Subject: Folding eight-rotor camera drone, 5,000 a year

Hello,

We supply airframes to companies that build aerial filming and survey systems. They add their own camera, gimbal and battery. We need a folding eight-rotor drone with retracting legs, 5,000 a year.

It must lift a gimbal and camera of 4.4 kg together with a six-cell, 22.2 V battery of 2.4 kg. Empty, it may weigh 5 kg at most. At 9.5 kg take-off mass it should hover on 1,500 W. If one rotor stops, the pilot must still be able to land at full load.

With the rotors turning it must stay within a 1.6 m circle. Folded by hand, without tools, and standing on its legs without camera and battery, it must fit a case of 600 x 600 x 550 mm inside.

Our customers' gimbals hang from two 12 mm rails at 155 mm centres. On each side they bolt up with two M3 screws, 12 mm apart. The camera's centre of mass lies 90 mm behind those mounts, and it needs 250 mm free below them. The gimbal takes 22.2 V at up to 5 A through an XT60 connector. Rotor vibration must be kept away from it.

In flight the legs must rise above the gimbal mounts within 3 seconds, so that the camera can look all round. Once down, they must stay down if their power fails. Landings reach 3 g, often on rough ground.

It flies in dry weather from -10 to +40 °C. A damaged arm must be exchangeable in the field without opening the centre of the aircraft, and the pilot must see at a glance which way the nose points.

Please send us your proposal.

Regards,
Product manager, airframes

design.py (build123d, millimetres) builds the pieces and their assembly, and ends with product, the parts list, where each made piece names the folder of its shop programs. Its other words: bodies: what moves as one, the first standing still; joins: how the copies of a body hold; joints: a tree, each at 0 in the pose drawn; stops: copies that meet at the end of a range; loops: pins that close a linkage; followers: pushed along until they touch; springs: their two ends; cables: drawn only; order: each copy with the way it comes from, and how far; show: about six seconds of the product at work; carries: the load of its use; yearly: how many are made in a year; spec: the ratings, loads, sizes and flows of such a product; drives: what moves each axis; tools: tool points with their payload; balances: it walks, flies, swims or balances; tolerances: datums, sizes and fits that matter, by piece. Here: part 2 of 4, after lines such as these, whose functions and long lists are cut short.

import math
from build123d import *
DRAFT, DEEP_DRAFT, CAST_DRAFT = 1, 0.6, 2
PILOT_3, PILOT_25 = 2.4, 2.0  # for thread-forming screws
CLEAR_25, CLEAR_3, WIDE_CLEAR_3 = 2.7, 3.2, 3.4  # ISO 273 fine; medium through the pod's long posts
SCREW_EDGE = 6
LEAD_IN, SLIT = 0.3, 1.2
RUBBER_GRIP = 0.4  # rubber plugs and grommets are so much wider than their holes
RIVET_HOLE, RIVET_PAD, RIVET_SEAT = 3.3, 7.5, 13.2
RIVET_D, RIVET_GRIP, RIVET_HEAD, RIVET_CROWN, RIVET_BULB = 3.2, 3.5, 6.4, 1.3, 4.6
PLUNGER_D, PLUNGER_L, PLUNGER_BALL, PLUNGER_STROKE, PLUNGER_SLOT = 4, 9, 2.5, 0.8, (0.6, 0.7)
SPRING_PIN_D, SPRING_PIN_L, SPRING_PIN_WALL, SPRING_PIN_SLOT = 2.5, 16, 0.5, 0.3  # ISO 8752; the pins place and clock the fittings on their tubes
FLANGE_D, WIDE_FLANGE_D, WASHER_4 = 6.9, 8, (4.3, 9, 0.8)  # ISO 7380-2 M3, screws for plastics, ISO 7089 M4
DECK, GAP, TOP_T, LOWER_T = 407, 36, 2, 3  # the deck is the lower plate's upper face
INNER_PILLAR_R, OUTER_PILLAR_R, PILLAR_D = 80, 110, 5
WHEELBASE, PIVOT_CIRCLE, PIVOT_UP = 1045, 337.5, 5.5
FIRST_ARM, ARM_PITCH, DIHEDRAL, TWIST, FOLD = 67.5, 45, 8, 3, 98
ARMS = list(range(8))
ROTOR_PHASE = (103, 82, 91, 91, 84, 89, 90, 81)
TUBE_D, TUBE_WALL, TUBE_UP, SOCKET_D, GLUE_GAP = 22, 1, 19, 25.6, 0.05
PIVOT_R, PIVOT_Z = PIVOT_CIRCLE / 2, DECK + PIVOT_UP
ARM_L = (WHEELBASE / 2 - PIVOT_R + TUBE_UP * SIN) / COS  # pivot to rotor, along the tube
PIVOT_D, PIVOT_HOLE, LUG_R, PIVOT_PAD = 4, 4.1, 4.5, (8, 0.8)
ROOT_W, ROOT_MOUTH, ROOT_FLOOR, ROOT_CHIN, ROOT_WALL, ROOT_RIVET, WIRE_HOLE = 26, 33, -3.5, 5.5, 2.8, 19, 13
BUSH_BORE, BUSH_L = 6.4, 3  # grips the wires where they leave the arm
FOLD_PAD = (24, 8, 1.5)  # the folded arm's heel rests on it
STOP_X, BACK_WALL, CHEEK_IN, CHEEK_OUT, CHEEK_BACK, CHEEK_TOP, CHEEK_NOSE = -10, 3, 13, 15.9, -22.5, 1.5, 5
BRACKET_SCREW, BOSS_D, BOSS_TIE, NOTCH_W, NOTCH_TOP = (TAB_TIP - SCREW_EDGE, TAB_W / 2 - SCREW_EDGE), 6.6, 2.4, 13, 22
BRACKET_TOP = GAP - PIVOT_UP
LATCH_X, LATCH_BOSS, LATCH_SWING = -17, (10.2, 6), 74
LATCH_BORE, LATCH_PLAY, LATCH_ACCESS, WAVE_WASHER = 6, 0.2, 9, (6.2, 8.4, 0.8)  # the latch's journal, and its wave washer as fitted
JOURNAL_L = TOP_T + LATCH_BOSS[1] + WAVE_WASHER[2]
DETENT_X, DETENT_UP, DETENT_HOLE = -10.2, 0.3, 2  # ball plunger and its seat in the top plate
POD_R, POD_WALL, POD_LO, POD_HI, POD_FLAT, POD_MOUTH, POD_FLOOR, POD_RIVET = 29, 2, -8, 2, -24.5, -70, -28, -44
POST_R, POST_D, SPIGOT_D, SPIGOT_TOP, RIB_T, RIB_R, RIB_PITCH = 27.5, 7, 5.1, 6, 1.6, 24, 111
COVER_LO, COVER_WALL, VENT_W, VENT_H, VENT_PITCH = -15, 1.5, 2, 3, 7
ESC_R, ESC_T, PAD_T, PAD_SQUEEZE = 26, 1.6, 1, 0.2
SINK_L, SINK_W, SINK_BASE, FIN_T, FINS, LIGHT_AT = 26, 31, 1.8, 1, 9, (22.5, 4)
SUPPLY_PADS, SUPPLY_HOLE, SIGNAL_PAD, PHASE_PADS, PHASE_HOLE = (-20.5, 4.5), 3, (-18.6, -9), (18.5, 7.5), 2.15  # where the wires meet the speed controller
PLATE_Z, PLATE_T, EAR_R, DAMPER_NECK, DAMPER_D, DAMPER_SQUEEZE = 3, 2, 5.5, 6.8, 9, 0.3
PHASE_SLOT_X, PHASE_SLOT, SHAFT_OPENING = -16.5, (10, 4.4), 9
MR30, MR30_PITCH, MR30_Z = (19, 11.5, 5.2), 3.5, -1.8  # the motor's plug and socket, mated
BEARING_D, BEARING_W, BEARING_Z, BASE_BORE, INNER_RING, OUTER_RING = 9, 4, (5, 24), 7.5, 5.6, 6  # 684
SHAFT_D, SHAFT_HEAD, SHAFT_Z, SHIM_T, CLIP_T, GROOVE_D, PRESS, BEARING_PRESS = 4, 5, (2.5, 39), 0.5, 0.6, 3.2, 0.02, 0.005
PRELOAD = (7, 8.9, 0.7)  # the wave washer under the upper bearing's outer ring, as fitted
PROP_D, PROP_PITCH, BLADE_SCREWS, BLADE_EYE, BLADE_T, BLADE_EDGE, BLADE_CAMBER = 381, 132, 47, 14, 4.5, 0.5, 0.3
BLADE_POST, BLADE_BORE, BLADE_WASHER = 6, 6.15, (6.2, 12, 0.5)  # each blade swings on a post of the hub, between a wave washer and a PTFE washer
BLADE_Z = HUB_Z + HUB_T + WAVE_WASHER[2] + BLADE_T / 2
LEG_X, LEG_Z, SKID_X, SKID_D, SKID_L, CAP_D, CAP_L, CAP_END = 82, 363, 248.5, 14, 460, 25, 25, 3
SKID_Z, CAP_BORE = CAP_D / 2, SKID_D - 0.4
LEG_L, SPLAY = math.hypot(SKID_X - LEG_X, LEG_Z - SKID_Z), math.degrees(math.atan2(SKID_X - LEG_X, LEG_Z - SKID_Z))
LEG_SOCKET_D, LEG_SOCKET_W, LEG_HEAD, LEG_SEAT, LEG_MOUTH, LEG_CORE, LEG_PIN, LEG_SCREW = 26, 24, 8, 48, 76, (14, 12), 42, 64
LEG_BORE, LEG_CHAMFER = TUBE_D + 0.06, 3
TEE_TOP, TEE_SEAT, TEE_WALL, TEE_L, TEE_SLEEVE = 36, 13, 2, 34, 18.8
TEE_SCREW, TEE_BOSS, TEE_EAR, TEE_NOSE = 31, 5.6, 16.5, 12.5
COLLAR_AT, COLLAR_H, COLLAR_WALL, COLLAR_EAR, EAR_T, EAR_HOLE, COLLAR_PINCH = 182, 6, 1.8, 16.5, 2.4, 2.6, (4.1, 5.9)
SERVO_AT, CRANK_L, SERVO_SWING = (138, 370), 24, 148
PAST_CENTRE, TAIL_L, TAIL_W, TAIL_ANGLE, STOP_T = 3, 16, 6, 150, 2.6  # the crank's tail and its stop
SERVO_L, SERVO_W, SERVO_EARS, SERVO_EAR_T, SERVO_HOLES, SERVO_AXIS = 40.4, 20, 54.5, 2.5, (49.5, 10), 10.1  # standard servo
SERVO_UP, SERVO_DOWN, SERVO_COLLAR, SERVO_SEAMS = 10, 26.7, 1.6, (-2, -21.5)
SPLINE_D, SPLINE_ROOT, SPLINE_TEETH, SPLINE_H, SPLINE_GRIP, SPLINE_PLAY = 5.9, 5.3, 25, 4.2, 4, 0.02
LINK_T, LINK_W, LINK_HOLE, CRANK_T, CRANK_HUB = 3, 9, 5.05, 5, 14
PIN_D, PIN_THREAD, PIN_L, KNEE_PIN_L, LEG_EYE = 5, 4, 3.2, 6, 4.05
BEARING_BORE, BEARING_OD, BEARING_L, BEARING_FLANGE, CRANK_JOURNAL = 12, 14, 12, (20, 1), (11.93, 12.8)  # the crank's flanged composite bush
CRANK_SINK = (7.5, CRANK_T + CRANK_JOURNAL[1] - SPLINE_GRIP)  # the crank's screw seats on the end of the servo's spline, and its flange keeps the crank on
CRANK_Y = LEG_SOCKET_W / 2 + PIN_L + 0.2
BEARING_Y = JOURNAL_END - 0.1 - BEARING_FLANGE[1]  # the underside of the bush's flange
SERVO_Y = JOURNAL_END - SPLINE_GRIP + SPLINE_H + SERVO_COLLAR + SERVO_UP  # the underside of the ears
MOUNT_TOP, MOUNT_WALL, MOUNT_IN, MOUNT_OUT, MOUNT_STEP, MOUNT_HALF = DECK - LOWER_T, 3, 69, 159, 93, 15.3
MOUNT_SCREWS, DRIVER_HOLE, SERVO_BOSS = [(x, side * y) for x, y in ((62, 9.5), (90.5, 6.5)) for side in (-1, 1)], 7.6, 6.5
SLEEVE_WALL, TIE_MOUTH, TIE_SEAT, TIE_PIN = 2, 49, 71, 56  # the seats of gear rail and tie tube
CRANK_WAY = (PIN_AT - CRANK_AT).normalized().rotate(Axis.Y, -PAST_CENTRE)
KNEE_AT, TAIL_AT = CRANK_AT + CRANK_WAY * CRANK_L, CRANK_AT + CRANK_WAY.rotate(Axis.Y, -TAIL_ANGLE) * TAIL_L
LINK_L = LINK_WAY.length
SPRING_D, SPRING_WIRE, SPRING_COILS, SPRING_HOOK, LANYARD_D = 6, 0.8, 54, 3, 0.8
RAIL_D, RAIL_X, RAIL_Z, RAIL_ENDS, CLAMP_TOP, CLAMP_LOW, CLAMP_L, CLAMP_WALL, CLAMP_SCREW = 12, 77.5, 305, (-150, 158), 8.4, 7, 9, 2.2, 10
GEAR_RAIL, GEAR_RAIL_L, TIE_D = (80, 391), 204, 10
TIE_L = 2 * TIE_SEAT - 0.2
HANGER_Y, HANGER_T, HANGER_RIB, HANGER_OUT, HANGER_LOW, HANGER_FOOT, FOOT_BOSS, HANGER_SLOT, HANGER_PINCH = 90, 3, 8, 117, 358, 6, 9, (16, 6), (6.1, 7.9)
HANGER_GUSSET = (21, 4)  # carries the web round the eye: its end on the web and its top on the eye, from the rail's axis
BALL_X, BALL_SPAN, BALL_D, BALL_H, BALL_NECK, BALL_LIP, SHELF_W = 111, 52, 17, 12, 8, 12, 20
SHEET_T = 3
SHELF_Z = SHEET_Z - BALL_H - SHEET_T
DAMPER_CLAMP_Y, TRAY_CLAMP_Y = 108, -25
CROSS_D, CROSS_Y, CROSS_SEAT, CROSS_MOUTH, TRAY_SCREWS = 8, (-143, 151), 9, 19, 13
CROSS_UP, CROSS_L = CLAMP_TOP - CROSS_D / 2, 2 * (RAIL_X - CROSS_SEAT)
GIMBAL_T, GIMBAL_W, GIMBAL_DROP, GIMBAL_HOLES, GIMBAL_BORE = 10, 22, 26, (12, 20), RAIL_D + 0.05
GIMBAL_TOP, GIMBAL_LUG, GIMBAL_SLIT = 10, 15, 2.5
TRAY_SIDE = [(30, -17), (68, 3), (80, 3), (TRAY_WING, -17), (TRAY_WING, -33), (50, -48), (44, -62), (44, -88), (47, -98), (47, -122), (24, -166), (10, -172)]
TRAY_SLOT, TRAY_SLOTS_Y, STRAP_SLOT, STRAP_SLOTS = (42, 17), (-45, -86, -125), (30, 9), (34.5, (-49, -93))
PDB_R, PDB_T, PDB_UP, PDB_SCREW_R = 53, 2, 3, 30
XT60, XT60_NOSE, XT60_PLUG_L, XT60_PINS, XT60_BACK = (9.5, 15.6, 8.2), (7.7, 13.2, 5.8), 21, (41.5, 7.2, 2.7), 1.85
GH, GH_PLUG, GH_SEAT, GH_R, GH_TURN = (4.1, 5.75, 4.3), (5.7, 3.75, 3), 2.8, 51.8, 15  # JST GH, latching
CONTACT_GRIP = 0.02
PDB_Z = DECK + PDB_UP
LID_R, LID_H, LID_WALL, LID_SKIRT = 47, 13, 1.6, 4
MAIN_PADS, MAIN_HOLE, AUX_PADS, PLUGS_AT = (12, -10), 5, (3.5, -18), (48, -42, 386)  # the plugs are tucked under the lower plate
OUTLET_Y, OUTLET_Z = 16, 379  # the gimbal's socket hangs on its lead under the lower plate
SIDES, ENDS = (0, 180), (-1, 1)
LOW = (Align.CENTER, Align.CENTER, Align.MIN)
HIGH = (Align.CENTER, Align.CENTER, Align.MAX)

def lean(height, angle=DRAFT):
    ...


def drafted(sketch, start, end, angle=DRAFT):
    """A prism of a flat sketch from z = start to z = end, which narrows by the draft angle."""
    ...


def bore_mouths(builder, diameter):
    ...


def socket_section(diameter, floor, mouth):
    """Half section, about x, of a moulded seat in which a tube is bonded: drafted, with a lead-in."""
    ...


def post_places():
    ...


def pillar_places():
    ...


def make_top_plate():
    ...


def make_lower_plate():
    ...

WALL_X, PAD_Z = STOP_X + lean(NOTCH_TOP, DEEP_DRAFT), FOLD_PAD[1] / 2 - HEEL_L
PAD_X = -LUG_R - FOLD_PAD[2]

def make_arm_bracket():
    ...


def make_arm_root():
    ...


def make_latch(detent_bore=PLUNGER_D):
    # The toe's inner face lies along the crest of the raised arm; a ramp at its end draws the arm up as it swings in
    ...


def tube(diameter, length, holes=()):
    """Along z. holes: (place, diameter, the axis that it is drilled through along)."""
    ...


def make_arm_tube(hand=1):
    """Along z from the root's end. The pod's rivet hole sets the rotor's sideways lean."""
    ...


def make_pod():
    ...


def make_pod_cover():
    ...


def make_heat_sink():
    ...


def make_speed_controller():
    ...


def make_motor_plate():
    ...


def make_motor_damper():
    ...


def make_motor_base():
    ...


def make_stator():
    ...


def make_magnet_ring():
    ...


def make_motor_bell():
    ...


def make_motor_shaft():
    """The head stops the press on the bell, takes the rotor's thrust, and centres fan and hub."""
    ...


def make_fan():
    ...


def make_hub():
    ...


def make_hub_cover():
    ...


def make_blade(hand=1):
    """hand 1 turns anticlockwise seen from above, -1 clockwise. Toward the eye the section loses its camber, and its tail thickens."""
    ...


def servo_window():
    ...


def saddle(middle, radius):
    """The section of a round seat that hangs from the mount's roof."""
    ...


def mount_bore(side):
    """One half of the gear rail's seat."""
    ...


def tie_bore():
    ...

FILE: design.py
def make_leg_mount(bearing_seat=BEARING_OD):
    top, wall, seat, near = MOUNT_TOP, MOUNT_WALL, SERVO_Y - SERVO_EAR_T, BEARING_Y - BEARING_L + BEARING_FLANGE[1]
    low, foot, taper = SERVO_AT[1] - SERVO_W / 2 - 4, LEG_Z - 28, lean(top - LEG_Z, DEEP_DRAFT)
    pedestal, tail_z = BEARING_OD / 2 + wall, TAIL_AT.Z + TAIL_W / 2
    half = MOUNT_HALF + taper

    def wall_section(y0, y1, flat=False):
        """A wall that hangs from the roof and is y0 to y1 thick at the pivot's height; the servo's seat has no draft."""
        shift = lambda z: lean(top - z, DEEP_DRAFT) - taper
        with BuildSketch(Plane.YZ, mode=Mode.PRIVATE) as section:
            Polygon(*[(y0 + shift(z), z) for z in (top, foot - 1)], *[(y1 - shift(z) * (not flat), z) for z in (foot - 1, top)], align=None)
        return extrude(section.sketch, MOUNT_OUT + 1, dir=(1, 0, 0), mode=Mode.PRIVATE)

    plain = [(MOUNT_IN, top), (MOUNT_IN + 2, LEG_Z - 6), (LEG_X + 8, foot), (LEG_X + 26, foot), (MOUNT_OUT - 19, low), (MOUNT_OUT - 4, top)]
    step = [(MOUNT_STEP - 0.4, top), (MOUNT_STEP + 0.6, low), (MOUNT_STEP + wall - 0.2, low), (MOUNT_STEP + wall + 0.6, top)]
    short = [*plain[:2], (LEG_X - 4, LEG_Z - 11), (MOUNT_STEP - 6, LEG_Z - 11), *step[2:]]
    servo_wall = [*step[:2], (MOUNT_OUT - 4, low), (MOUNT_OUT - 1, low + 3), (MOUNT_OUT, top)]
    bearing_wall = [(MOUNT_STEP + 1, top), (MOUNT_STEP + 1.5, SERVO_AT[1] - pedestal), (SERVO_AT[0], SERVO_AT[1] - pedestal), (TAIL_AT.X + 0.8, tail_z + 1), (TAIL_AT.X + 1.1, top)]
    with BuildPart() as mount:
        for outline, section in ((plain, (-MOUNT_HALF, wall - MOUNT_HALF)), (short, (MOUNT_HALF - wall, MOUNT_HALF)), (servo_wall, (seat - wall, seat, True)), (bearing_wall, (near, near + wall))):
            with BuildPart():
                with BuildSketch(Plane.XZ):
                    Polygon(*outline, align=None)
                extrude(amount=2 * seat, both=True)
                add(wall_section(*section), mode=Mode.INTERSECT)
        with BuildSketch(Plane.XZ.offset(-seat)):  # the step from cheek to servo wall
            Polygon(*step, align=None)
        extrude(amount=seat - MOUNT_HALF + 1, dir=(0, -1, 0))
        with BuildPart():  # pedestal for the crank's bush
            extrude(Plane.XZ * saddle(SERVO_AT, pedestal), seat, dir=(0, 1, 0))
            add(wall_section(near, BEARING_Y), mode=Mode.INTERSECT)
        with BuildSketch(mode=Mode.PRIVATE) as webs:  # tie it to the servo wall
            with Locations((SERVO_AT[0], BEARING_Y - 1)), GridLocations(BEARING_OD + wall, 0, 2, 1):
                Rectangle(STOP_T, seat - BEARING_Y, align=(Align.CENTER, Align.MIN))
        add(drafted(webs.sketch, top - 1, SERVO_AT[1] + SERVO_W / 2 + 2, DEEP_DRAFT))
        extrude(Plane.XZ * saddle(GEAR_RAIL, RAIL_D / 2 + SLEEVE_WALL), MOUNT_HALF - 1, both=True)
        with BuildSketch(Plane.XZ):  # inner wall
            Polygon(plain[0], (MOUNT_IN + 0.6, GEAR_RAIL[1] - 1), (MOUNT_IN + wall + 1, GEAR_RAIL[1] - 1), (MOUNT_IN + wall + 1, top), align=None)
        extrude(amount=MOUNT_HALF - 1, both=True)
        extrude(Plane.YZ.offset(TIE_MOUTH) * saddle((0, GEAR_RAIL[1]), TIE_D / 2 + SLEEVE_WALL), GEAR_RAIL[0] - TIE_MOUTH, dir=(1, 0, 0))
        with BuildSketch(Plane.XY.offset(top)):  # roof
            Polygon((TIE_MOUTH + 1, -TIE_D / 2 - 1), (TIE_PIN + 2, 1 - half), (MOUNT_OUT - 6, 1 - half), (MOUNT_OUT - 1, seat - 1), (MOUNT_STEP + 1, seat - 1), (MOUNT_STEP + 1, half - 1),
                    (TIE_PIN + 2, half - 1), (TIE_MOUTH + 1, TIE_D / 2 + 1), align=None)
        extrude(amount=wall, dir=(0, 0, -1))
        with Locations((0, 0, top)), Locations(*MOUNT_SCREWS):
            Cone(BOSS_D / 2 - 0.15, BOSS_D / 2, 8, align=HIGH)
            Hole(PILOT_3 / 2, 8)
        with BuildSketch(mode=Mode.PRIVATE) as ribs:  # give the servo's screws their length
            with Locations((SERVO_AT[0] + SERVO_AXIS - SERVO_L / 2, seat - 1)), GridLocations(SERVO_HOLES[0], 0, 2, 1):
                Rectangle(BOSS_D - 1, SERVO_BOSS - 1, align=(Align.CENTER, Align.MAX))
        add(drafted(ribs.sketch, top - 1, low + 3, DEEP_DRAFT))
        with BuildSketch(mode=Mode.PRIVATE) as stop:
            with Locations((TAIL_AT.X, CRANK_Y - 0.5)):
                Rectangle(STOP_T, near + wall - CRANK_Y, align=(Align.CENTER, Align.MIN))
        add(drafted(stop.sketch, top - 1, tail_z, DEEP_DRAFT))
        for (x, y), size, floor in (((SERVO_AT[0], (near + BEARING_Y) / 2), (BEARING_OD + 1, BEARING_Y - near - 2 * wall + 1), SERVO_AT[1] + pedestal - 1),
                                    ((GEAR_RAIL[0] - 0.8, 0), (RAIL_D + 1.5, 2 * (MOUNT_HALF - wall)), GEAR_RAIL[1] + RAIL_D / 2 + SLEEVE_WALL),
                                    (((TIE_MOUTH + MOUNT_IN + wall) / 2, 0), (MOUNT_IN - TIE_MOUTH - 2, TIE_D), GEAR_RAIL[1] + TIE_D / 2 + SLEEVE_WALL)):
            with BuildSketch(mode=Mode.PRIVATE) as pocket:  # keeps the wall even over each seat
                with Locations((x, y)):
                    RectangleRounded(*size, 1)
            add(drafted(pocket.sketch, top, floor), mode=Mode.SUBTRACT)
        with Locations(Location((SERVO_AT[0], BEARING_Y, SERVO_AT[1]), (-90, 0, 0))):
            Cylinder(SERVO_W / 2 + 0.2, BEARING_FLANGE[1], align=LOW, mode=Mode.SUBTRACT)
            if bearing_seat < BEARING_OD:
                Cone(bearing_seat / 2 - lean(BEARING_L, DEEP_DRAFT), bearing_seat / 2, BEARING_L, align=HIGH, mode=Mode.SUBTRACT)
            else:
                Cylinder(bearing_seat / 2, BEARING_L, align=HIGH, mode=Mode.SUBTRACT)
            Cone(BEARING_OD / 2 - 0.5, BEARING_OD / 2 + BEARING_FLANGE[1], BEARING_FLANGE[1] + 0.5, align=HIGH, mode=Mode.SUBTRACT)
        with BuildSketch(Plane.XZ.offset(-seat)):
            add(servo_window())
        extrude(amount=SERVO_BOSS, mode=Mode.SUBTRACT)
        with BuildSketch(Plane.XZ.offset(half)):  # for the driver of the crank's screw
            with Locations(SERVO_AT):
                Circle(DRIVER_HOLE / 2)
        extrude(amount=-2 * wall, mode=Mode.SUBTRACT)
        with Locations((LEG_X, 0, LEG_Z)):
            Cylinder(PIVOT_HOLE / 2, 2 * half, rotation=(90, 0, 0), mode=Mode.SUBTRACT)
        add([tie_bore(), *[mount_bore(side) for side in ENDS]], mode=Mode.SUBTRACT)
        with Locations((GEAR_RAIL[0], 0, top), (TIE_PIN, 0, top)):
            Hole(SPRING_PIN_D / 2, top - GEAR_RAIL[1] + RAIL_D)
    return mount.part


def make_leg_socket():
    """Hangs along -z from the leg's pivot."""
    with BuildPart() as socket:
        with Locations((0, 0, LEG_HEAD)):
            Cylinder(LEG_SOCKET_D / 2, LEG_HEAD + LEG_MOUTH, align=HIGH)
        chamfer(socket.edges().sort_by(Axis.Z)[-1], LEG_CHAMFER)
        with Locations((0, 0, -LEG_MOUTH)):
            Cylinder(LEG_BORE / 2, LEG_MOUTH - LEG_SEAT, align=LOW, mode=Mode.SUBTRACT)
            Cylinder(LEG_CORE[0] / 2, LEG_MOUTH - LEG_CORE[1], align=LOW, mode=Mode.SUBTRACT)
        chamfer(socket.edges().group_by(Axis.Z)[0].sort_by(SortBy.RADIUS)[0], LEAD_IN)
        Box(2 * LEG_SOCKET_D, LEG_SOCKET_W, 4 * LEG_MOUTH, mode=Mode.INTERSECT)
        Cylinder(LEG_EYE / 2, 2 * LEG_SOCKET_D, rotation=(90, 0, 0), mode=Mode.SUBTRACT)
        with Locations((0, 0, -LEG_PIN)):
            Cylinder(PIN_THREAD / 2, LEG_SOCKET_D, align=LOW, rotation=(-90, 0, 0), mode=Mode.SUBTRACT)
        with Locations((0, 0, -LEG_SCREW)):
            Cylinder(CLEAR_3 / 2, 2 * LEG_SOCKET_D, rotation=(0, 90, 0), mode=Mode.SUBTRACT)
    return socket.part


def spline_points(play=0.0):
    step = math.pi / SPLINE_TEETH
    return [(((SPLINE_ROOT if k % 2 else SPLINE_D) / 2 + play) * math.cos(k * step), ((SPLINE_ROOT if k % 2 else SPLINE_D) / 2 + play) * math.sin(k * step)) for k in range(2 * SPLINE_TEETH)]


def crank_outline():
    with BuildSketch(mode=Mode.PRIVATE) as outline:
        Circle(CRANK_HUB / 2)
        with Locations((CRANK_L / 2, 0)):
            SlotCenterToCenter(CRANK_L, LINK_W)
        with PolarLocations(TAIL_L / 2, 1, -TAIL_ANGLE):
            SlotCenterToCenter(TAIL_L, TAIL_W)
        fillet([v for v in outline.vertices() if abs(math.hypot(v.X, v.Y) - CRANK_HUB / 2) < 0.01], 4.5)
    return outline.sketch


def make_crank():
    """z points to the servo. The journal runs in the mount's bush."""
    end = CRANK_T + CRANK_JOURNAL[1]
    with BuildPart() as crank:
        extrude(crank_outline(), CRANK_T)
        Cylinder(CRANK_JOURNAL[0] / 2, end, align=LOW)
        chamfer(crank.edges().sort_by(Axis.Z)[-1], 2 * LEAD_IN)
        with BuildSketch():
            Polygon(*spline_points(SPLINE_PLAY), align=None)  # servo spline, 25 teeth
        extrude(amount=end, mode=Mode.SUBTRACT)
        with Locations((0, 0, end)):
            Cone(SPLINE_D / 2 - LEAD_IN - 0.2, SPLINE_D / 2 + 0.1, 2 * LEAD_IN, align=HIGH, mode=Mode.SUBTRACT)
        Cylinder(CRANK_SINK[0] / 2, CRANK_SINK[1], align=LOW, mode=Mode.SUBTRACT)
        with Locations((CRANK_L, 0)):
            Hole(PIN_THREAD / 2)
    return crank.part


def make_link():
    with BuildPart() as link:
        with BuildSketch():
            with Locations((LINK_L / 2, 0)):
                SlotCenterToCenter(LINK_L, LINK_W)
        extrude(amount=LINK_T)
        with Locations((0, 0), (LINK_L, 0)):
            Hole(LINK_HOLE / 2)
        chamfer(bore_mouths(link, LINK_HOLE), LEAD_IN)
    return link.part


LEG_TUBE_L = LEG_L - TEE_SEAT - LEG_SEAT
LEG_HOLES = [(LEG_TUBE_L + LEG_SEAT - LEG_SCREW, CLEAR_3, (1, 0, 0)), (TEE_SCREW - TEE_SEAT, CLEAR_25, (0, 1, 0))]
SKID_HOLES = [(SKID_L / 2, CLEAR_25, (1, 0, 0))]


def make_leg_tube():
    return tube(TUBE_D, LEG_TUBE_L, LEG_HOLES)


def make_skid():
    return tube(SKID_D, SKID_L, SKID_HOLES)


def t_joint_cores():
    """The room for the leg, and for the skid from either end."""
    with BuildPart(mode=Mode.PRIVATE) as neck:
        with BuildSketch():
            Polygon((0, 2), (SKID_D / 2 - 1.5, 2), (TUBE_D / 2 - 1.5, TEE_SEAT), (0, TEE_SEAT), align=None)
        revolve(axis=Axis.Y)
        Cylinder(TEE_SLEEVE / 2, TEE_L, rotation=(0, 90, 0), mode=Mode.SUBTRACT)
        add(revolve(socket_section(TUBE_D, TEE_SEAT, TEE_TOP), Axis.X, mode=Mode.PRIVATE).rotate(Axis.Z, 90))
    return [neck.part] + [revolve(socket_section(SKID_D, 0, end * TEE_L / 2), Axis.X, mode=Mode.PRIVATE) for end in ENDS]


def make_t_joint():
    """The skid runs along x and the leg along y. Both are bonded; the screws stand in their holes, and place and clock them."""
    rim = TUBE_D / 2 + TEE_WALL
    with BuildPart() as joint:
        with BuildSketch():
            Polygon((0, 2), (SKID_D / 2 + 1.2, 2), (rim, TEE_SEAT), (rim + 0.1, TEE_TOP), (0, TEE_TOP), align=None)
        revolve(axis=Axis.Y)
        Cylinder(TEE_SLEEVE / 2, TEE_L, rotation=(0, 90, 0))
        with BuildSketch():  # gussets
            Polygon((1 - TEE_L / 2, TEE_SLEEVE / 2 - 1), (TEE_L / 2 - 1, TEE_SLEEVE / 2 - 1), (rim - 1, TEE_SEAT + 9), (1 - rim, TEE_SEAT + 9), align=None)
        extrude(amount=TEE_WALL / 2, both=True)
        with Locations((0, TEE_SCREW)):
            Cylinder(TEE_BOSS / 2, 2 * TEE_EAR, rotation=(0, 90, 0))
        Cone(TEE_BOSS / 2 + lean(TEE_NOSE), TEE_BOSS / 2, TEE_NOSE, align=LOW)
        add(t_joint_cores(), mode=Mode.SUBTRACT)
        with Locations((0, TEE_SCREW)):
            Cylinder(PILOT_25 / 2, 2 * TEE_EAR, rotation=(0, 90, 0), mode=Mode.SUBTRACT)
        Cylinder(PILOT_25 / 2, TEE_NOSE, align=LOW, mode=Mode.SUBTRACT)
    return joint.part


def make_skid_cap():
    r = CAP_D / 2
    with BuildPart() as cap:
        with BuildSketch(Plane.XZ):
            with BuildLine():
                Polyline((r - 3, 0), (CAP_BORE / 2 + 1, 0), (CAP_BORE / 2, 2), (CAP_BORE / 2, CAP_L - CAP_END), (0, CAP_L - CAP_END), (0, CAP_L), (r - 3, CAP_L))
                ThreePointArc((r - 3, CAP_L), (r, CAP_L / 2), (r - 3, 0))
            make_face()
            with Locations((r, CAP_L / 2)), GridLocations(0, CAP_L / 2 - 1, 1, 2):
                Rectangle(4.4, 1.6, mode=Mode.SUBTRACT)
        revolve(axis=Axis.Z)
    return cap.part


COLLAR_SCREW = -TUBE_D / 2 - COLLAR_WALL - 2.4


def make_spring_collar():
    with BuildPart() as collar:
        with BuildSketch():
            Circle(TUBE_D / 2 + COLLAR_WALL)
            with Locations((COLLAR_SCREW + 1, -COLLAR_PINCH[0])):
                RectangleRounded(8, sum(COLLAR_PINCH), 0.5, align=(Align.CENTER, Align.MIN))
        extrude(amount=COLLAR_H / 2, both=True)
        with BuildSketch():
            with Locations((COLLAR_EAR - 4, 0)):
                SlotCenterToCenter(8, 6)
        extrude(amount=EAR_T / 2, both=True)
        Hole(TUBE_D / 2)
        chamfer(bore_mouths(collar, TUBE_D), LEAD_IN)
        with Locations((COLLAR_EAR, 0)):
            Hole(EAR_HOLE / 2)
        with Locations((COLLAR_SCREW, 0, 0)):
            Box(12, SLIT, COLLAR_H, mode=Mode.SUBTRACT)
            Cylinder(PILOT_25 / 2, 2 * COLLAR_PINCH[1], rotation=(90, 0, 0), mode=Mode.SUBTRACT)
            Cylinder(CLEAR_25 / 2, COLLAR_PINCH[0], align=LOW, rotation=(90, 0, 0), mode=Mode.SUBTRACT)
    return collar.part


GEAR_RAIL_HOLES = [(GEAR_RAIL_L / 2 + y, SPRING_PIN_D, (0, 1, 0)) for y in (-HANGER_Y, 0, HANGER_Y)]
TIE_HOLES = [(TIE_L / 2 + end * TIE_PIN, SPRING_PIN_D, (1, 0, 0)) for end in ENDS]
PAYLOAD_HOLES = [(y - RAIL_ENDS[0], SPRING_PIN_D, (0, 1, 0)) for y in (-DAMPER_CLAMP_Y, TRAY_CLAMP_Y, DAMPER_CLAMP_Y, CROSS_Y[1])]


def make_gear_rail():
    return tube(RAIL_D, GEAR_RAIL_L, GEAR_RAIL_HOLES)


def make_tie_tube():
    return tube(TIE_D, TIE_L, TIE_HOLES)


def make_payload_rail():
    return tube(RAIL_D, RAIL_ENDS[1] - RAIL_ENDS[0], PAYLOAD_HOLES)


def make_cross_tube(drilled=False):
    with BuildPart() as cross:
        add(tube(CROSS_D, CROSS_L))
        if drilled:
            with Locations(*[(0, 0, (CROSS_L + k * TRAY_SCREWS) / 2) for k in (-1, 0, 1)]):
                Cylinder(CLEAR_25 / 2, 2 * CROSS_D, rotation=(0, 90, 0), mode=Mode.SUBTRACT)
    return cross.part


def make_hanger():
    """Drawn flat: y is up, and z runs along the gear rail."""
    (x, y), foot = GEAR_RAIL, SHELF_Z + SHEET_T
    with BuildPart() as hanger:
        with BuildSketch() as web:
            Polygon((x + 2, y - 5), (x + 2, HANGER_LOW), (x + 4, HANGER_LOW - 5), (BALL_X - 7, foot + 16), (BALL_X - 3, foot + 2), (BALL_X + 3, foot + 2), (BALL_X + 3, foot + 20),
                    (x + 20, HANGER_LOW - 2), (HANGER_OUT, HANGER_LOW), (HANGER_OUT, y - 5), (x + HANGER_GUSSET[0], y - 5), (x + RAIL_D / 2, y + HANGER_GUSSET[1]), align=None)
            fillet(web.vertices().group_by(Axis.X)[-1], 3)
            with Locations(((x + HANGER_OUT) / 2, (y - 5 + HANGER_LOW) / 2)):
                SlotOverall(*HANGER_SLOT, rotation=90, mode=Mode.SUBTRACT)
        extrude(amount=HANGER_T / 2, both=True)
        with BuildSketch(mode=Mode.PRIVATE) as ribs:
            with Locations((x, y)):
                Circle(RAIL_D / 2 + CLAMP_WALL)
            Polygon((x + 4, y - 6), (x + 4, HANGER_LOW + 6), (BALL_X + 1, foot + 19.5), (BALL_X + 1, foot + 2), (BALL_X + 3.4, foot + 2), (BALL_X + 3.4, foot + 20.2), (x + 6.4, HANGER_LOW + 6.7), (x + 6.4, y - 4), align=None)
        for side in ENDS:
            add(drafted(ribs.sketch, 0, side * HANGER_RIB / 2))
        with Locations((x - CLAMP_SCREW, y + HANGER_PINCH[1], 0)):
            Cylinder(BOSS_D / 2, sum(HANGER_PINCH), align=LOW, rotation=(90, 0, 0))
        with Locations((BALL_X, foot, 0)):
            with Locations((0, 0, -HANGER_FOOT), (0, 0, HANGER_FOOT)):
                Cylinder(BOSS_D / 2, FOOT_BOSS, align=LOW, rotation=(-90, 0, 0))
        with BuildSketch(mode=Mode.PRIVATE) as tie:
            with Locations((BALL_X, foot + 1)):
                Rectangle(3, FOOT_BOSS - 0.5, align=(Align.CENTER, Align.MIN))
        for side in ENDS:
            add(drafted(tie.sketch, 0, side * HANGER_FOOT))
        with Locations((BALL_X, foot, -HANGER_FOOT), (BALL_X, foot, HANGER_FOOT)):
            Cylinder(PILOT_3 / 2, FOOT_BOSS, align=LOW, rotation=(-90, 0, 0), mode=Mode.SUBTRACT)
        with Locations((x, y, 0)):
            Hole(RAIL_D / 2)
        chamfer(bore_mouths(hanger, RAIL_D), LEAD_IN)
        with Locations((x, y, 0)):
            Cylinder(SPRING_PIN_D / 2, 2 * RAIL_D, rotation=(90, 0, 0), mode=Mode.SUBTRACT)
        with Locations((x - CLAMP_SCREW, y, 0)):
            Box(CLAMP_SCREW, SLIT, 2 * HANGER_RIB, mode=Mode.SUBTRACT)
            Cylinder(PILOT_3 / 2, 2 * RAIL_D, rotation=(90, 0, 0), mode=Mode.SUBTRACT)
            Cylinder(CLEAR_3 / 2, RAIL_D, align=LOW, rotation=(90, 0, 0), mode=Mode.SUBTRACT)
    return hanger.part


def make_rail_clamp():
    """Drawn flat: y is up, and z runs along the rail. The screw on the slit side draws it shut."""
    with BuildPart() as clamp:
        for turn in (0, 180):
            Cone(RAIL_D / 2 + CLAMP_WALL, RAIL_D / 2 + CLAMP_WALL - lean(CLAMP_L / 2), CLAMP_L / 2, align=LOW, rotation=(turn, 0, 0))
        with Locations((-CLAMP_SCREW, CLAMP_TOP, 0), (CLAMP_SCREW, CLAMP_TOP, 0)):
            Cylinder(BOSS_D / 2, CLAMP_TOP + CLAMP_LOW, align=LOW, rotation=(90, 0, 0))
        Hole(RAIL_D / 2)
        chamfer(bore_mouths(clamp, RAIL_D), LEAD_IN)
        Cylinder(SPRING_PIN_D / 2, 2 * RAIL_D, rotation=(90, 0, 0), mode=Mode.SUBTRACT)
        with Locations((-CLAMP_SCREW, 0, 0), (CLAMP_SCREW, 0, 0)):
            Cylinder(PILOT_3 / 2, CLAMP_LOW, align=LOW, rotation=(90, 0, 0), mode=Mode.SUBTRACT)
            Cylinder(CLEAR_3 / 2, CLAMP_TOP, align=LOW, rotation=(-90, 0, 0), mode=Mode.SUBTRACT)
        with Locations((CLAMP_SCREW, 0, 0)):
            Box(CLAMP_SCREW, SLIT, 2 * CLAMP_L, mode=Mode.SUBTRACT)
    return clamp.part


def make_rail_tee():
    """Drawn flat: y is up, z runs along the rail, and the cross tube leaves toward -x."""
    with BuildPart() as tee:
        for turn in (0, 180):
            Cone(RAIL_D / 2 + 1.8, RAIL_D / 2 + 1.8 - lean(CROSS_D / 2 + 2), CROSS_D / 2 + 2, align=LOW, rotation=(turn, 0, 0))
        with Locations((-CROSS_MOUTH, CROSS_UP, 0)):
            Cylinder(CROSS_D / 2 + 1.4, CROSS_MOUTH - CROSS_SEAT + 2, align=LOW, rotation=(0, 90, 0))
        with BuildSketch():
            Polygon((-CROSS_SEAT + 1.5, CROSS_UP + 4.5), (-CROSS_SEAT + 1.5, 0), (0, 0), (0, RAIL_D / 2 + 1), align=None)
        extrude(amount=1.5, both=True)
        with Locations((-CROSS_MOUTH, CROSS_UP, 0)):
            Cylinder(CROSS_D / 2 + GLUE_GAP, CROSS_MOUTH - CROSS_SEAT, align=LOW, rotation=(0, 90, 0), mode=Mode.SUBTRACT)
        Hole(RAIL_D / 2 + GLUE_GAP)
        chamfer(bore_mouths(tee, RAIL_D + 2 * GLUE_GAP) + [min(bore_mouths(tee, CROSS_D + 2 * GLUE_GAP), key=lambda e: e.arc_center.X)], LEAD_IN)
    return tee.part


def gimbal_outline():
    half = GIMBAL_W / 2
    with BuildSketch(mode=Mode.PRIVATE) as outline:
        side = [(GIMBAL_LUG, GIMBAL_TOP), (GIMBAL_LUG, -9), (half, -15), (half, -GIMBAL_DROP)]
        Polygon(*[(-x, y) for x, y in side], *side[::-1], align=None)
        fillet(outline.vertices().group_by(Axis.Y)[-1], 2)
        fillet([v for v in outline.vertices() if v.Y < 0], 3.5)
    return outline.sketch


def make_gimbal_bracket():
    """Drawn flat like the rail tee. The screw on the slit side draws it shut."""
    with BuildPart() as bracket:
        extrude(gimbal_outline(), GIMBAL_T / 2, both=True)
        Hole(GIMBAL_BORE / 2)
        chamfer(bore_mouths(bracket, GIMBAL_BORE), LEAD_IN)
        with Locations((0, GIMBAL_TOP, 0)):
            Cylinder(SPRING_PIN_D / 2, GIMBAL_TOP + SPRING_PIN_L / 2 + 1, align=LOW, rotation=(90, 0, 0), mode=Mode.SUBTRACT)
        with Locations((0, -GIMBAL_HOLES[1])), GridLocations(GIMBAL_HOLES[0], 0, 2, 1):
            Hole(CLEAR_3 / 2)
        with Locations((-CROSS_SEAT, CROSS_UP, 0)):
            Cylinder(CROSS_D / 2 + GLUE_GAP, GIMBAL_LUG, align=LOW, rotation=(0, -90, 0), mode=Mode.SUBTRACT)
        chamfer(min(bore_mouths(bracket, CROSS_D + 2 * GLUE_GAP), key=lambda e: e.arc_center.X), LEAD_IN)
        with Locations((CLAMP_SCREW, 0, 0)):
            Box(2 * CLAMP_SCREW, GIMBAL_SLIT, GIMBAL_T, mode=Mode.SUBTRACT)
            Cylinder(CLEAR_3 / 2, GIMBAL_TOP, align=LOW, rotation=(-90, 0, 0), mode=Mode.SUBTRACT)
            Cylinder(1.5, GIMBAL_TOP, align=LOW, rotation=(90, 0, 0), mode=Mode.SUBTRACT)
    return bracket.part


def ball_places():
    return GridLocations(0, BALL_SPAN, 1, 2)


def make_damper_shelf():
    with BuildPart() as shelf:
        with BuildSketch():
            SlotCenterToCenter(BALL_SPAN, SHELF_W, rotation=90)
        extrude(amount=SHEET_T)
        with ball_places():
            Hole(BALL_NECK / 2)
        with GridLocations(0, 2 * HANGER_FOOT, 1, 2):
            Hole(CLEAR_3 / 2)
    return shelf.part

def make_damper_plate():
    """About the hanger's foot, which rises through its notch; y points away from the middle of the aircraft."""
    end, half, rail, y = BALL_SPAN / 2 + SHELF_W / 2, SHELF_W / 2, RAIL_X - BALL_X, DAMPER_CLAMP_Y - HANGER_Y
    tip = rail - CLAMP_SCREW - SCREW_EDGE
    with BuildPart() as plate:
        with BuildSketch() as outline:
            Polygon((half, end - 6), (0, end + 2), (-half - 2, end - 8), (tip, y + SCREW_EDGE), (tip, y - SCREW_EDGE), (-28, y - 12), (-28, -14), (-half + 2, -end), (half, -end),
                    (half, -14), (-13, -12), (-13, 12), (half, 14), align=None)
            fillet(outline.vertices(), 3.5)
        extrude(amount=SHEET_T)
        with ball_places():
            Hole(BALL_NECK / 2)
        with Locations((rail, y)), GridLocations(2 * CLAMP_SCREW, 0, 2, 1):
            Hole(CLEAR_3 / 2)
    return plate.part


def make_battery_tray():
    with BuildPart() as tray:
        with BuildSketch() as outline:
            Polygon(*[(-x, y) for x, y in TRAY_SIDE], *TRAY_SIDE[::-1], align=None)
            fillet(outline.vertices(), 7)
            with Locations(*[(0, y) for y in TRAY_SLOTS_Y]):
                RectangleRounded(*TRAY_SLOT, 5, mode=Mode.SUBTRACT)
            with Locations(*[(side * STRAP_SLOTS[0], y) for side in (-1, 1) for y in STRAP_SLOTS[1]]):
                SlotOverall(*STRAP_SLOT, rotation=90, mode=Mode.SUBTRACT)
        extrude(amount=SHEET_T)
        with Locations((0, TRAY_CLAMP_Y)), GridLocations(2 * RAIL_X, 0, 2, 1), GridLocations(2 * CLAMP_SCREW, 0, 2, 1):
            Hole(CLEAR_3 / 2)
        with Locations((0, CROSS_Y[0])), GridLocations(TRAY_SCREWS, 0, 2, 1):
            Hole(CLEAR_25 / 2)
    return tray.part


def make_distribution_board():
    with BuildPart() as board:
        with BuildSketch():
            Circle(PDB_R)
        extrude(amount=PDB_T)
        with PolarLocations(PDB_SCREW_R, 4):
            Hole(CLEAR_3 / 2)
        for (x, y), d in ((MAIN_PADS, MAIN_HOLE), (AUX_PADS, SUPPLY_HOLE)):
            with Locations((-x, y), (x, y)):
                Hole(d / 2)
        with PolarLocations(XT60_PINS[0], 8), GridLocations(0, XT60_PINS[1], 1, 2):
            Hole(XT60_PINS[2] / 2)
    return board.part


def make_board_cover():
    with BuildPart() as lid:
        with Locations((0, 0, LID_H)):
            Cone(LID_R, LID_R - lean(LID_SKIRT, 3), LID_SKIRT, align=HIGH)
        fillet(lid.edges().sort_by(Axis.Z)[-1], LID_WALL)
        with Locations((0, 0, LID_H - LID_WALL)):
            Cone(LID_R - LID_WALL, LID_R - LID_WALL - 0.2, LID_SKIRT - LID_WALL, align=HIGH, mode=Mode.SUBTRACT)
        with PolarLocations(PDB_SCREW_R, 4):
            Cone(BOSS_D / 2 - 0.2, BOSS_D / 2, LID_H - LID_WALL, align=LOW)
            Cone(PILOT_3 / 2 + 0.05, PILOT_3 / 2 - 0.07, LID_H - LID_WALL, align=LOW, mode=Mode.SUBTRACT)
    return lid.part


# Standard parts and bought units

def make_screw(d, length, head="button", flange=0.0, shoulder=0.0):
    """Socket screws: ISO 4762 cap or ISO 7380 button head, with a flange of that diameter; a shoulder lies between head and thread."""
    with BuildPart() as screw:
        if head == "cap":
            high = d
            Cylinder({2.5: 4.5, 3: 5.5, 4: 7}[d] / 2, high, align=LOW)
        else:
            high, r = 0.55 * d, 0.95 * d
            with BuildSketch(Plane.XZ):
                with BuildLine():
                    Polyline((0.4 * d, high), (0, high), (0, 0), (r, 0), (r, 0.1 * d))
                    RadiusArc((r, 0.1 * d), (0.4 * d, high), -1.2 * d)
                make_face()
            revolve(axis=Axis.Z)
            if flange:
                Cylinder(flange / 2, 0.2 * d, align=LOW)
        with BuildSketch(Plane.XY.offset(high)):
            RegularPolygon((0.4 if head == "cap" else 0.32) * d, 6, major_radius=False)
        extrude(amount=-0.35 * d, mode=Mode.SUBTRACT)
        Cylinder(d / 2, length, align=HIGH)
        if shoulder:
            Cylinder(PIN_D / 2, shoulder, align=HIGH)
    return screw.part


def make_nut(d):
    flats, high = {2.5: (5, 2), 3: (5.5, 2.4), 4: (7, 3.2)}[d]
    with BuildPart() as nut:
        with BuildSketch():
            RegularPolygon(flats / 2, 6, major_radius=False)
        extrude(amount=high)
        Hole(d / 2)
    return nut.part


def make_lock_nut():
    with BuildPart() as nut:
        add(make_nut(PIVOT_D))
        Cylinder(3.3, 5, align=LOW)
        fillet(nut.edges().sort_by(Axis.Z)[-1], 0.5)
        Hole(PIVOT_D / 2)
    return nut.part


def make_grommet(slot, high):
    """Lines a slot that runs along y, with a lip underneath."""
    length, width = slot
    with BuildPart() as grommet:
        for grow, height in ((RUBBER_GRIP, high), (1.6, -0.8)):
            with BuildSketch():
                SlotOverall(length + grow, width + grow, rotation=90)
                SlotOverall(length - 1.6, width - 1.6, rotation=90, mode=Mode.SUBTRACT)
            extrude(amount=height)
    return grommet.part


def make_ring(bore, outside, high):
    """Washers, shims, spacers, pillars and bearing rings."""
    with BuildPart() as ring:
        Cylinder(outside / 2, high, align=LOW)
        Hole(bore / 2)
    return ring.part


def make_spring_pin():
    with BuildPart() as pin:
        Cylinder(SPRING_PIN_D / 2, SPRING_PIN_L)
        chamfer(pin.edges().filter_by(GeomType.CIRCLE), SPRING_PIN_WALL, SPRING_PIN_WALL / 2)
        Hole(SPRING_PIN_D / 2 - SPRING_PIN_WALL)
        Box(SPRING_PIN_D, SPRING_PIN_SLOT, SPRING_PIN_L, align=(Align.MIN, Align.CENTER, Align.CENTER), mode=Mode.SUBTRACT)
    return pin.part


def make_crank_bush():
    flange, wall = BEARING_FLANGE
    with BuildPart() as bush:
        Cylinder(BEARING_OD / 2, BEARING_L - wall, align=HIGH)
        chamfer(bush.edges().sort_by(Axis.Z)[0], LEAD_IN)
        Cylinder(flange / 2, wall, align=LOW)
        Hole(BEARING_BORE / 2)
        fillet(max(bore_mouths(bush, BEARING_BORE), key=lambda e: e.arc_center.Z), 0.9 * wall)
    return bush.part


def make_e_clip():
    with BuildPart() as clip:
        add(make_ring(GROOVE_D, 7, CLIP_T))
        Box(7, 0.85 * GROOVE_D, 2 * CLIP_T, align=(Align.MIN, Align.CENTER, Align.CENTER), mode=Mode.SUBTRACT)
    return clip.part


def make_rivet():
    """A closed-end blind rivet, as set."""
    with BuildPart() as rivet:
        with BuildSketch(Plane.XZ):
            with BuildLine():
                r, back = RIVET_D / 2, -RIVET_GRIP
                Polyline((RIVET_HEAD / 2, 0.4), (RIVET_HEAD / 2, 0), (r, 0), (r, back))
                ThreePointArc((r, back), (RIVET_BULB / 2, back - 1.2), (r, back - 2.4))
                Polyline((r, back - 2.4), (r, back - 4), (0, back - 4), (0, 0), (1, 0), (1, RIVET_CROWN))
                RadiusArc((1, RIVET_CROWN), (RIVET_HEAD / 2, 0.4), RIVET_HEAD)
            make_face()
        revolve(axis=Axis.Z)
    return rivet.part


def make_ball_plunger_body():
    r = PLUNGER_BALL / 2
    lip = 0.12 * r
    mouth = math.sqrt(r * r - max(0, r - PLUNGER_STROKE - lip) ** 2) + 0.02
    with BuildPart() as body:
        with Locations((0, 0, -PLUNGER_L / 2)):
            Cylinder(PLUNGER_D / 2, PLUNGER_L)
        chamfer(body.edges().filter_by(GeomType.CIRCLE), 0.08 * PLUNGER_D)
        with Locations((0, 0, -lip / 2)):
            Cylinder(mouth, lip, mode=Mode.SUBTRACT)  # rolled in, keeps the ball
        with Locations((0, 0, -lip - 0.3 * PLUNGER_L)):
            Cylinder(r + 0.05, 0.6 * PLUNGER_L, mode=Mode.SUBTRACT)  # room for the spring
        with Locations((0, 0, -PLUNGER_L)):
            Box(2 * PLUNGER_D, *PLUNGER_SLOT, align=LOW, mode=Mode.SUBTRACT)
    return body.part


def make_ball_plunger_ball():
    with BuildPart() as ball:
        with Locations((0, 0, PLUNGER_STROKE - PLUNGER_BALL / 2)):
            Sphere(PLUNGER_BALL / 2)
    return ball.part


def make_strap_stud():
    with BuildPart() as stud:
        Cylinder(CLEAR_25 / 2 - GLUE_GAP, CROSS_D - 0.2, align=HIGH)
        Cylinder(2, 7, align=LOW)
        with Locations((0, 0, 9)):
            Sphere(3)
    return stud.part


def make_unit(size, corner=3.0):
    """The case of a bought electronic unit."""
    with BuildPart() as case:
        Box(*size, align=LOW)
        if corner:
            fillet(case.edges().filter_by(Axis.Z), corner)
            chamfer(case.edges().group_by(Axis.Z)[-1], 0.8)
    return case.part


def keyed_section(width, height):
    """A plug's section, which one chamfered side keys."""
    with BuildSketch(Plane.YZ, mode=Mode.PRIVATE) as section:
        Rectangle(width, height)
        chamfer(section.vertices().group_by(Axis.X)[0], 0.3 * height)
    return section.sketch


def make_xt60_socket():
    """Along x, from the face that the plug seats on."""
    with BuildPart() as socket:
        with Locations((-XT60[0] / 2, 0, 0)):
            Box(*XT60)
        extrude(keyed_section(*XT60_NOSE[1:]), XT60_NOSE[0], dir=(1, 0, 0))
    return socket.part


def make_xt60_plug():
    with BuildPart() as plug:
        extrude(keyed_section(*XT60[1:]), XT60_PLUG_L, dir=(1, 0, 0))
        extrude(keyed_section(*[size - CONTACT_GRIP for size in XT60_NOSE[1:]]), XT60_NOSE[0], dir=(1, 0, 0), mode=Mode.SUBTRACT)
    return plug.part


def make_gh_socket():
    """Along x, from its mouth."""
    with BuildPart() as socket:
        Box(*GH, align=(Align.MAX, Align.CENTER, Align.CENTER))
        Box(GH_SEAT, *[size - CONTACT_GRIP for size in GH_PLUG[1:]], align=(Align.MAX, Align.CENTER, Align.CENTER), mode=Mode.SUBTRACT)
    return socket.part


def make_gh_plug():
    with BuildPart() as plug:
        with Locations((-GH_SEAT, 0, 0)):
            Box(*GH_PLUG, align=(Align.MIN, Align.CENTER, Align.CENTER))
        with Locations((GH_PLUG[0] - GH_SEAT, 0, GH_PLUG[2] / 2)):
            Box(2, 2, 1.1, align=(Align.MAX, Align.CENTER, Align.MIN))  # the latch's key
    return plug.part


def make_mr30():
    with BuildPart() as pair:
        extrude(keyed_section(*MR30[1:]), MR30[0] / 2, both=True)
    return pair.part


def make_battery_plug():
    with BuildPart() as plug:
        Cylinder(6, 26, align=LOW)
        chamfer(plug.edges().sort_by(Axis.Z)[0], 2)
        with Locations((0, 0, 26)):
            Hole(3.5, 14)
    return plug.part


def make_servo_case():
    middle = SERVO_AXIS - SERVO_L / 2
    with BuildPart() as case:
        with Locations((middle, 0, -SERVO_DOWN)):
            Box(SERVO_L, SERVO_W, SERVO_UP + SERVO_DOWN, align=LOW)
        fillet(case.edges().filter_by(Axis.Z), 1.5)
        for z in SERVO_SEAMS:
            with BuildSketch(Plane.XY.offset(z)), Locations((middle, 0)):
                Rectangle(SERVO_L, SERVO_W)
                RectangleRounded(SERVO_L - 0.6, SERVO_W - 0.6, 1.2, mode=Mode.SUBTRACT)
            extrude(amount=-0.4, mode=Mode.SUBTRACT)
        with Locations((middle, 0, -SERVO_DOWN)), GridLocations(SERVO_L - 5.5, SERVO_W - 5.5, 2, 2):  # the case's four sunk screws
            Cylinder(2, 1.5, align=LOW, mode=Mode.SUBTRACT)
            Cone(1.2, 1.7, 1.5, align=LOW)
        with BuildSketch():
            with Locations((middle, 0)):
                RectangleRounded(SERVO_EARS, SERVO_W - 1, 1.5)
                with GridLocations(*SERVO_HOLES, 2, 2):
                    Circle(1.75, mode=Mode.SUBTRACT)
        extrude(amount=SERVO_EAR_T)
        with Locations((0, 0, SERVO_UP)):
            Cylinder(6.5, SERVO_COLLAR, align=LOW)
            Cylinder(SPLINE_D / 2 + 0.05, SERVO_COLLAR, align=LOW, mode=Mode.SUBTRACT)
    return case.part


def make_servo_output():
    top = SERVO_UP + SERVO_COLLAR + SPLINE_H
    with BuildPart() as output:
        with Locations((0, 0, SERVO_UP)):
            Cylinder(SPLINE_D / 2, top - SPLINE_GRIP - SERVO_UP, align=LOW)
        with BuildSketch(Plane.XY.offset(top)):
            Polygon(*spline_points(), align=None)
        extrude(amount=-SPLINE_GRIP)
        with Locations((0, 0, top)):
            Hole(1.5, 5.6)
    return output.part


def make_leg_spring(length):
    """Along z: hook, close-wound coils, ferrule, and a wire lanyard with an eye."""
    wire, eye = SPRING_WIRE / 2, PIN_D / 2 + LANYARD_D / 2 + 0.15
    with BuildPart() as spring:
        Torus(SPRING_HOOK, wire, rotation=(90, 0, 0))
        with Locations((0, 0, SPRING_HOOK)):
            Cylinder(wire - 0.05, 8, align=LOW)
        with BuildSketch(Plane.XZ):
            turns = [(SPRING_D / 2 - (k % 2) * wire, SPRING_HOOK + 6 + k * SPRING_COILS / 54) for k in range(55)]
            Polygon((0, turns[0][1]), *turns, (0, turns[-1][1]), align=None)
        revolve(axis=Axis.Z)
        with Locations((0, 0, SPRING_HOOK + 6 + SPRING_COILS)):
            Cylinder(LANYARD_D / 2 - 0.05, length - eye - SPRING_HOOK - 6 - SPRING_COILS, align=LOW)
            with Locations((0, 0, 12)):
                Cylinder(1.7, 6)
        with Locations((0, 0, length)):
            Torus(eye, LANYARD_D / 2, rotation=(90, 0, 0))
    return spring.part


def make_damping_ball():
    neck, half = BALL_NECK / 2, BALL_H / 2
    with BuildPart() as ball:
        with BuildSketch(Plane.XZ):
            with BuildLine():
                for way in (-1, 1):
                    Polyline([(r, way * z) for r, z in ((BALL_LIP / 2, half), (neck, half), (neck, half + SHEET_T), (BALL_LIP / 2, half + SHEET_T), (BALL_LIP / 2 - 1, half + SHEET_T + 1.5), (neck - 1.5, half + SHEET_T + 1.5), (neck - 1.5, half - 1.5))])
                ThreePointArc((BALL_LIP / 2, -half), (BALL_D / 2, 0), (BALL_LIP / 2, half))
                ThreePointArc((neck - 1.5, 1.5 - half), (BALL_D / 2 - 2, 0), (neck - 1.5, half - 1.5))
            make_face()
        revolve(axis=Axis.Z)
    return ball.part


def make_rail_cap():
    with BuildPart() as cap:
        with Locations((0, 0, 3)):
            Cylinder(RAIL_D / 2 + 1, 3, align=HIGH)
        fillet(cap.edges().sort_by(Axis.Z)[-1], 2.5)
        Cylinder((RAIL_D + RUBBER_GRIP) / 2 - TUBE_WALL, 5.5, align=HIGH)
    return cap.part


# Places

RED, BLACK = [k for k in ARMS if k < 2], [k for k in ARMS if k >= 2]
CCW, CW = [k for k in ARMS if k % 2 == 0], [k for k in ARMS if k % 2]
FLIP, TO_Y, FROM_Y, TO_X = Rot(180, 0, 0), Rot(-90, 0, 0), Rot(90, 0, 0), Rot(0, 90, 0)


def radial(k):
    return Rot(0, 0, FIRST_ARM + ARM_PITCH * k)


def hinge(k):
    return radial(k) * Pos(PIVOT_R, 0, PIVOT_Z)


def latch_at(k):
    return hinge(k) * Pos(LATCH_X, 0, BRACKET_TOP + TOP_T)


def arm(k):
    return hinge(k) * Rot(0, -DIHEDRAL, 0)


def pod_at(k):
    return arm(k) * Pos(ARM_L, 0, TUBE_UP) * Rot(TWIST if k in CCW else -TWIST, 0, 0)


def rotor(k):
    return pod_at(k) * Rot(0, 0, ROTOR_PHASE[k])


def blade_hinges(k):
    return [rotor(k) * Rot(0, 0, turn) * Pos(BLADE_SCREWS / 2, 0, BLADE_Z) for turn in (0, 180)]


def posts(k):
    return [pod_at(k) * p for p in post_places().local_locations]


def xt60_at(k):
    return radial(k) * Rot(0, 0, -ARM_PITCH / 2) * Pos(XT60_PINS[0] - XT60_BACK + XT60[0], 0, PDB_Z + PDB_T + XT60[2] / 2)


def gh_at(k):
    return radial(k) * Rot(0, 0, GH_TURN - ARM_PITCH / 2) * Pos(GH_R, 0, PDB_Z + PDB_T + GH[2] / 2)


def module(side):
    return Rot(0, 0, side)


def leg(side):
    return module(side) * Pos(LEG_X, 0, LEG_Z) * Rot(0, -SPLAY, 0)


def servo(side):
    return module(side) * Pos(SERVO_AT[0], SERVO_Y, SERVO_AT[1]) * FROM_Y


def strut(side, at, y, along=CRANK_WAY):
    """On a pin of the linkage, with z pointing away from the servo."""
    return module(side) * Plane((at.X, y, at.Z), x_dir=along, z_dir=(0, -1, 0)).location


def t_joint_at(side):
    return leg(side) * Pos(0, 0, -LEG_L) * Plane.YZ.location


def t_joint_screws(side):
    return [t_joint_at(side) * Pos(end * TEE_EAR, TEE_SCREW, 0) * Rot(0, 90 * end, 0) for end in ENDS] + [t_joint_at(side) * Pos(0, 0, TEE_NOSE)]


def corners():
    """Each hanger's side and its place along the gear rail."""
    return [(side, end) for side in SIDES for end in ENDS]


def rail_clamps():
    under_plates = [module(side) * Pos(RAIL_X, end * DAMPER_CLAMP_Y, RAIL_Z) * FROM_Y for side, end in corners()]
    return under_plates + [Pos(0, TRAY_CLAMP_Y, 0) * module(side) * Pos(RAIL_X, 0, RAIL_Z) * FROM_Y for side in SIDES]


def rail_ends(y):
    return [Pos(0, y, 0) * module(side) * Pos(RAIL_X, 0, RAIL_Z) * FROM_Y for side in SIDES]


def point(place, x=0.0, y=0.0, z=0.0):
    return [round(v, 3) for v in (place * Pos(x, y, z)).position]


def way(place, x=0.0, y=0.0, z=1.0):
    return [round(v, 5) for v in ((place * Pos(x, y, z)).position - place.position).normalized()]


SPRING_FOOT = Vector(point(leg(0), COLLAR_EAR + SPRING_HOOK - 0.6, 0, 1.1 - COLLAR_AT))
SPRING_HEAD = KNEE_AT + Vector(0, CRANK_Y - KNEE_PIN_L + 1.2, 0)
SPRING_PLACE = Plane(SPRING_FOOT, x_dir=Vector(0, 1, 0).cross(SPRING_HEAD - SPRING_FOOT), z_dir=SPRING_HEAD - SPRING_FOOT).location
BATTERY_PLUGS = [Pos(end * PLUGS_AT[0], *PLUGS_AT[1:]) * TO_Y for end in ENDS]
OUTLET = Pos(0, OUTLET_Y, OUTLET_Z) * Rot(0, 0, 90) * TO_X

if __name__ == "__main__":
    bracket, latch, root, pod, pod_cover = make_arm_bracket(), make_latch(), make_arm_root(), make_pod(), make_pod_cover()
    tubes, blades = {h: make_arm_tube(h) for h in (1, -1)}, {h: make_blade(h) for h in (1, -1)}
    sink, controller, motor_plate, damper = make_heat_sink(), make_speed_controller(), make_motor_plate(), make_motor_damper()
    base, stator, magnets, bell, shaft = make_motor_base(), make_stator(), make_magnet_ring(), make_motor_bell(), make_motor_shaft()
    fan, hub, hub_cover, rivet, e_clip, spring_pin = make_fan(), make_hub(), make_hub_cover(), make_rivet(), make_e_clip(), make_spring_pin()
    xt60_socket, xt60_plug, gh_socket, gh_plug, mr30 = make_xt60_socket(), make_xt60_plug(), make_gh_socket(), make_gh_plug(), make_mr30()
    crank_bush, fold_pad, preload = make_crank_bush(), make_unit(FOLD_PAD, 0), make_ring(*PRELOAD)
    mount, socket, crank, link, leg_tube, skid = make_leg_mount(), make_leg_socket(), make_crank(), make_link(), make_leg_tube(), make_skid()
    t_joint, skid_cap, collar, servo_case, servo_output = make_t_joint(), make_skid_cap(), make_spring_collar(), make_servo_case(), make_servo_output()
    gear_rail, payload_rail, hanger, clamp, tee, gimbal = make_gear_rail(), make_payload_rail(), make_hanger(), make_rail_clamp(), make_rail_tee(), make_gimbal_bracket()
    shelf, damper_plate, ball, rail_cap, plug = make_damper_shelf(), make_damper_plate(), make_damping_ball(), make_rail_cap(), make_battery_plug()
    spring, pad = make_leg_spring((SPRING_HEAD - SPRING_FOOT).length), make_unit((SINK_L, SINK_W, PAD_T), 0)
    pillar, spacer, washer, shim = make_ring(3, PILLAR_D, GAP), make_ring(CLEAR_3, 7, PDB_UP), make_ring(*BLADE_WASHER), make_ring(SHAFT_D + 0.05, INNER_RING, SHIM_T)
    bush, wave_washer, pivot_washer = make_ring(BUSH_BORE, WIRE_HOLE + RUBBER_GRIP, BUSH_L), make_ring(*WAVE_WASHER), make_ring(*WASHER_4)
    inner_ring, outer_ring = make_ring(SHAFT_D, INNER_RING, BEARING_W), make_ring(OUTER_RING, BEARING_D, BEARING_W)
    m3 = {n: make_screw(3, n) for n in (6, 10, 14, 16, 18, 30)}
    m25 = {n: make_screw(2.5, n) for n in (10, 14)}
    pod_screw, latch_screw, horn_screw = make_screw(3, 20, flange=WIDE_FLANGE_D), make_screw(3, 14, flange=WIDE_FLANGE_D), make_screw(3, 5, flange=FLANGE_D)
    pivot, nuts = make_screw(PIVOT_D, 40, "cap"), {d: make_nut(d) for d in (2.5, 3)}
    link_pin, knee_pin = (make_screw(PIN_THREAD, length + CRANK_T, shoulder=length) for length in (PIN_L, KNEE_PIN_L))
    plunger, plunger_ball, lock_nut, grommet = make_ball_plunger_body(), make_ball_plunger_ball(), make_lock_nut(), make_grommet(PHASE_SLOT, PLATE_T + 2)
    assembly = Compound(children=[
        Pos(0, 0, MOUNT_TOP) * make_lower_plate(),  # Lower plate-1
        Pos(0, 0, DECK + GAP) * make_top_plate(),  # Top plate-1
        *[Pos(0, 0, DECK) * p * pillar for p in pillar_places()],  # Pillar
        *[at * p * turn * m3[10] for at, turn in ((Pos(0, 0, MOUNT_TOP), FLIP), (Pos(0, 0, DECK + GAP + TOP_T), Rot())) for p in pillar_places()],  # Pillar screw, thread lock
        *[hinge(k) * bracket for k in ARMS],  # Arm bracket
        *[hinge(k) * Pos(PAD_X, 0, PAD_Z) * Rot(0, 90 + DEEP_DRAFT, 0) * Rot(0, 0, 90) * fold_pad for k in ARMS],  # Fold pad
        *[hinge(k) * Pos(BRACKET_SCREW[0], end * BRACKET_SCREW[1], -PIVOT_UP - LOWER_T) * FLIP * m3[10] for k in ARMS for end in ENDS],  # Lower bracket screw
        *[hinge(k) * Pos(BRACKET_SCREW[0], end * BRACKET_SCREW[1], BRACKET_TOP + TOP_T) * m3[10] for k in ARMS for end in ENDS],  # Upper bracket screw
        *[latch_at(k) * latch for k in ARMS],  # Latch
        *[latch_at(k) * Pos(DETENT_X, 0, DETENT_UP) * FLIP * plunger for k in ARMS],  # Detent plunger
        *[latch_at(k) * Pos(DETENT_X, 0, DETENT_UP) * FLIP * plunger_ball for k in ARMS],  # Detent ball
        *[latch_at(k) * Pos(0, 0, -JOURNAL_L) * wave_washer for k in ARMS],  # Wave washer
        *[latch_at(k) * Pos(0, 0, -JOURNAL_L) * FLIP * latch_screw for k in ARMS],  # Latch screw
        *[hinge(k) * Pos(0, -CHEEK_OUT - PIVOT_PAD[1], 0) * FROM_Y * pivot for k in ARMS],  # Arm pivot screw
        *[hinge(k) * Pos(0, CHEEK_OUT + PIVOT_PAD[1], 0) * TO_Y * lock_nut for k in ARMS],  # Arm pivot nut
        *[arm(k) * root for k in RED],  # Red arm root
        *[arm(k) * root for k in BLACK],  # Arm root
        *[arm(k) * Pos(ROOT_FLOOR - BUSH_L, 0, TUBE_UP) * TO_X * bush for k in ARMS],  # Cable bush
        *[arm(k) * Pos(ROOT_FLOOR, 0, TUBE_UP) * TO_X * tubes[1] for k in CCW],  # Arm tube CCW
        *[arm(k) * Pos(ROOT_FLOOR, 0, TUBE_UP) * TO_X * tubes[-1] for k in CW],  # Arm tube CW
        *[arm(k) * Pos(ROOT_RIVET, end * RIVET_SEAT, TUBE_UP) * Rot(-90 * end, 0, 0) * rivet for k in ARMS for end in ENDS],  # Root rivet
        *[pod_at(k) * pod for k in RED],  # Red pod
        *[pod_at(k) * pod for k in BLACK],  # Pod
        *[pod_at(k) * Pos(POD_RIVET, 0, RIVET_SEAT) * rivet for k in ARMS],  # Pod rivet
        *[pod_at(k) * pod_cover for k in ARMS],  # Pod cover
        *[pod_at(k) * Pos(0, 0, COVER_LO + COVER_WALL) * sink for k in ARMS],  # Heat sink
        *[pod_at(k) * Pos(0, 0, POD_LO - PAD_T) * pad for k in ARMS],  # Thermal pad
        *[pod_at(k) * Pos(0, 0, POD_LO) * controller for k in ARMS],  # Speed controller
        *[pod_at(k) * Pos(0, 0, MR30_Z) * mr30 for k in ARMS],  # Motor plug
        *[pod_at(k) * Pos(0, 0, PLATE_Z) * motor_plate for k in ARMS],  # Motor plate
        *[pod_at(k) * Pos(PHASE_SLOT_X, 0, PLATE_Z) * grommet for k in ARMS],  # Phase wire grommet
        *[p * Pos(0, 0, POD_HI) * damper for k in ARMS for p in posts(k)],  # Motor damper
        *[p * Pos(0, 0, SPIGOT_TOP) * pod_screw for k in ARMS for p in posts(k)],  # Pod screw
        *[pod_at(k) * base for k in ARMS],  # Motor base
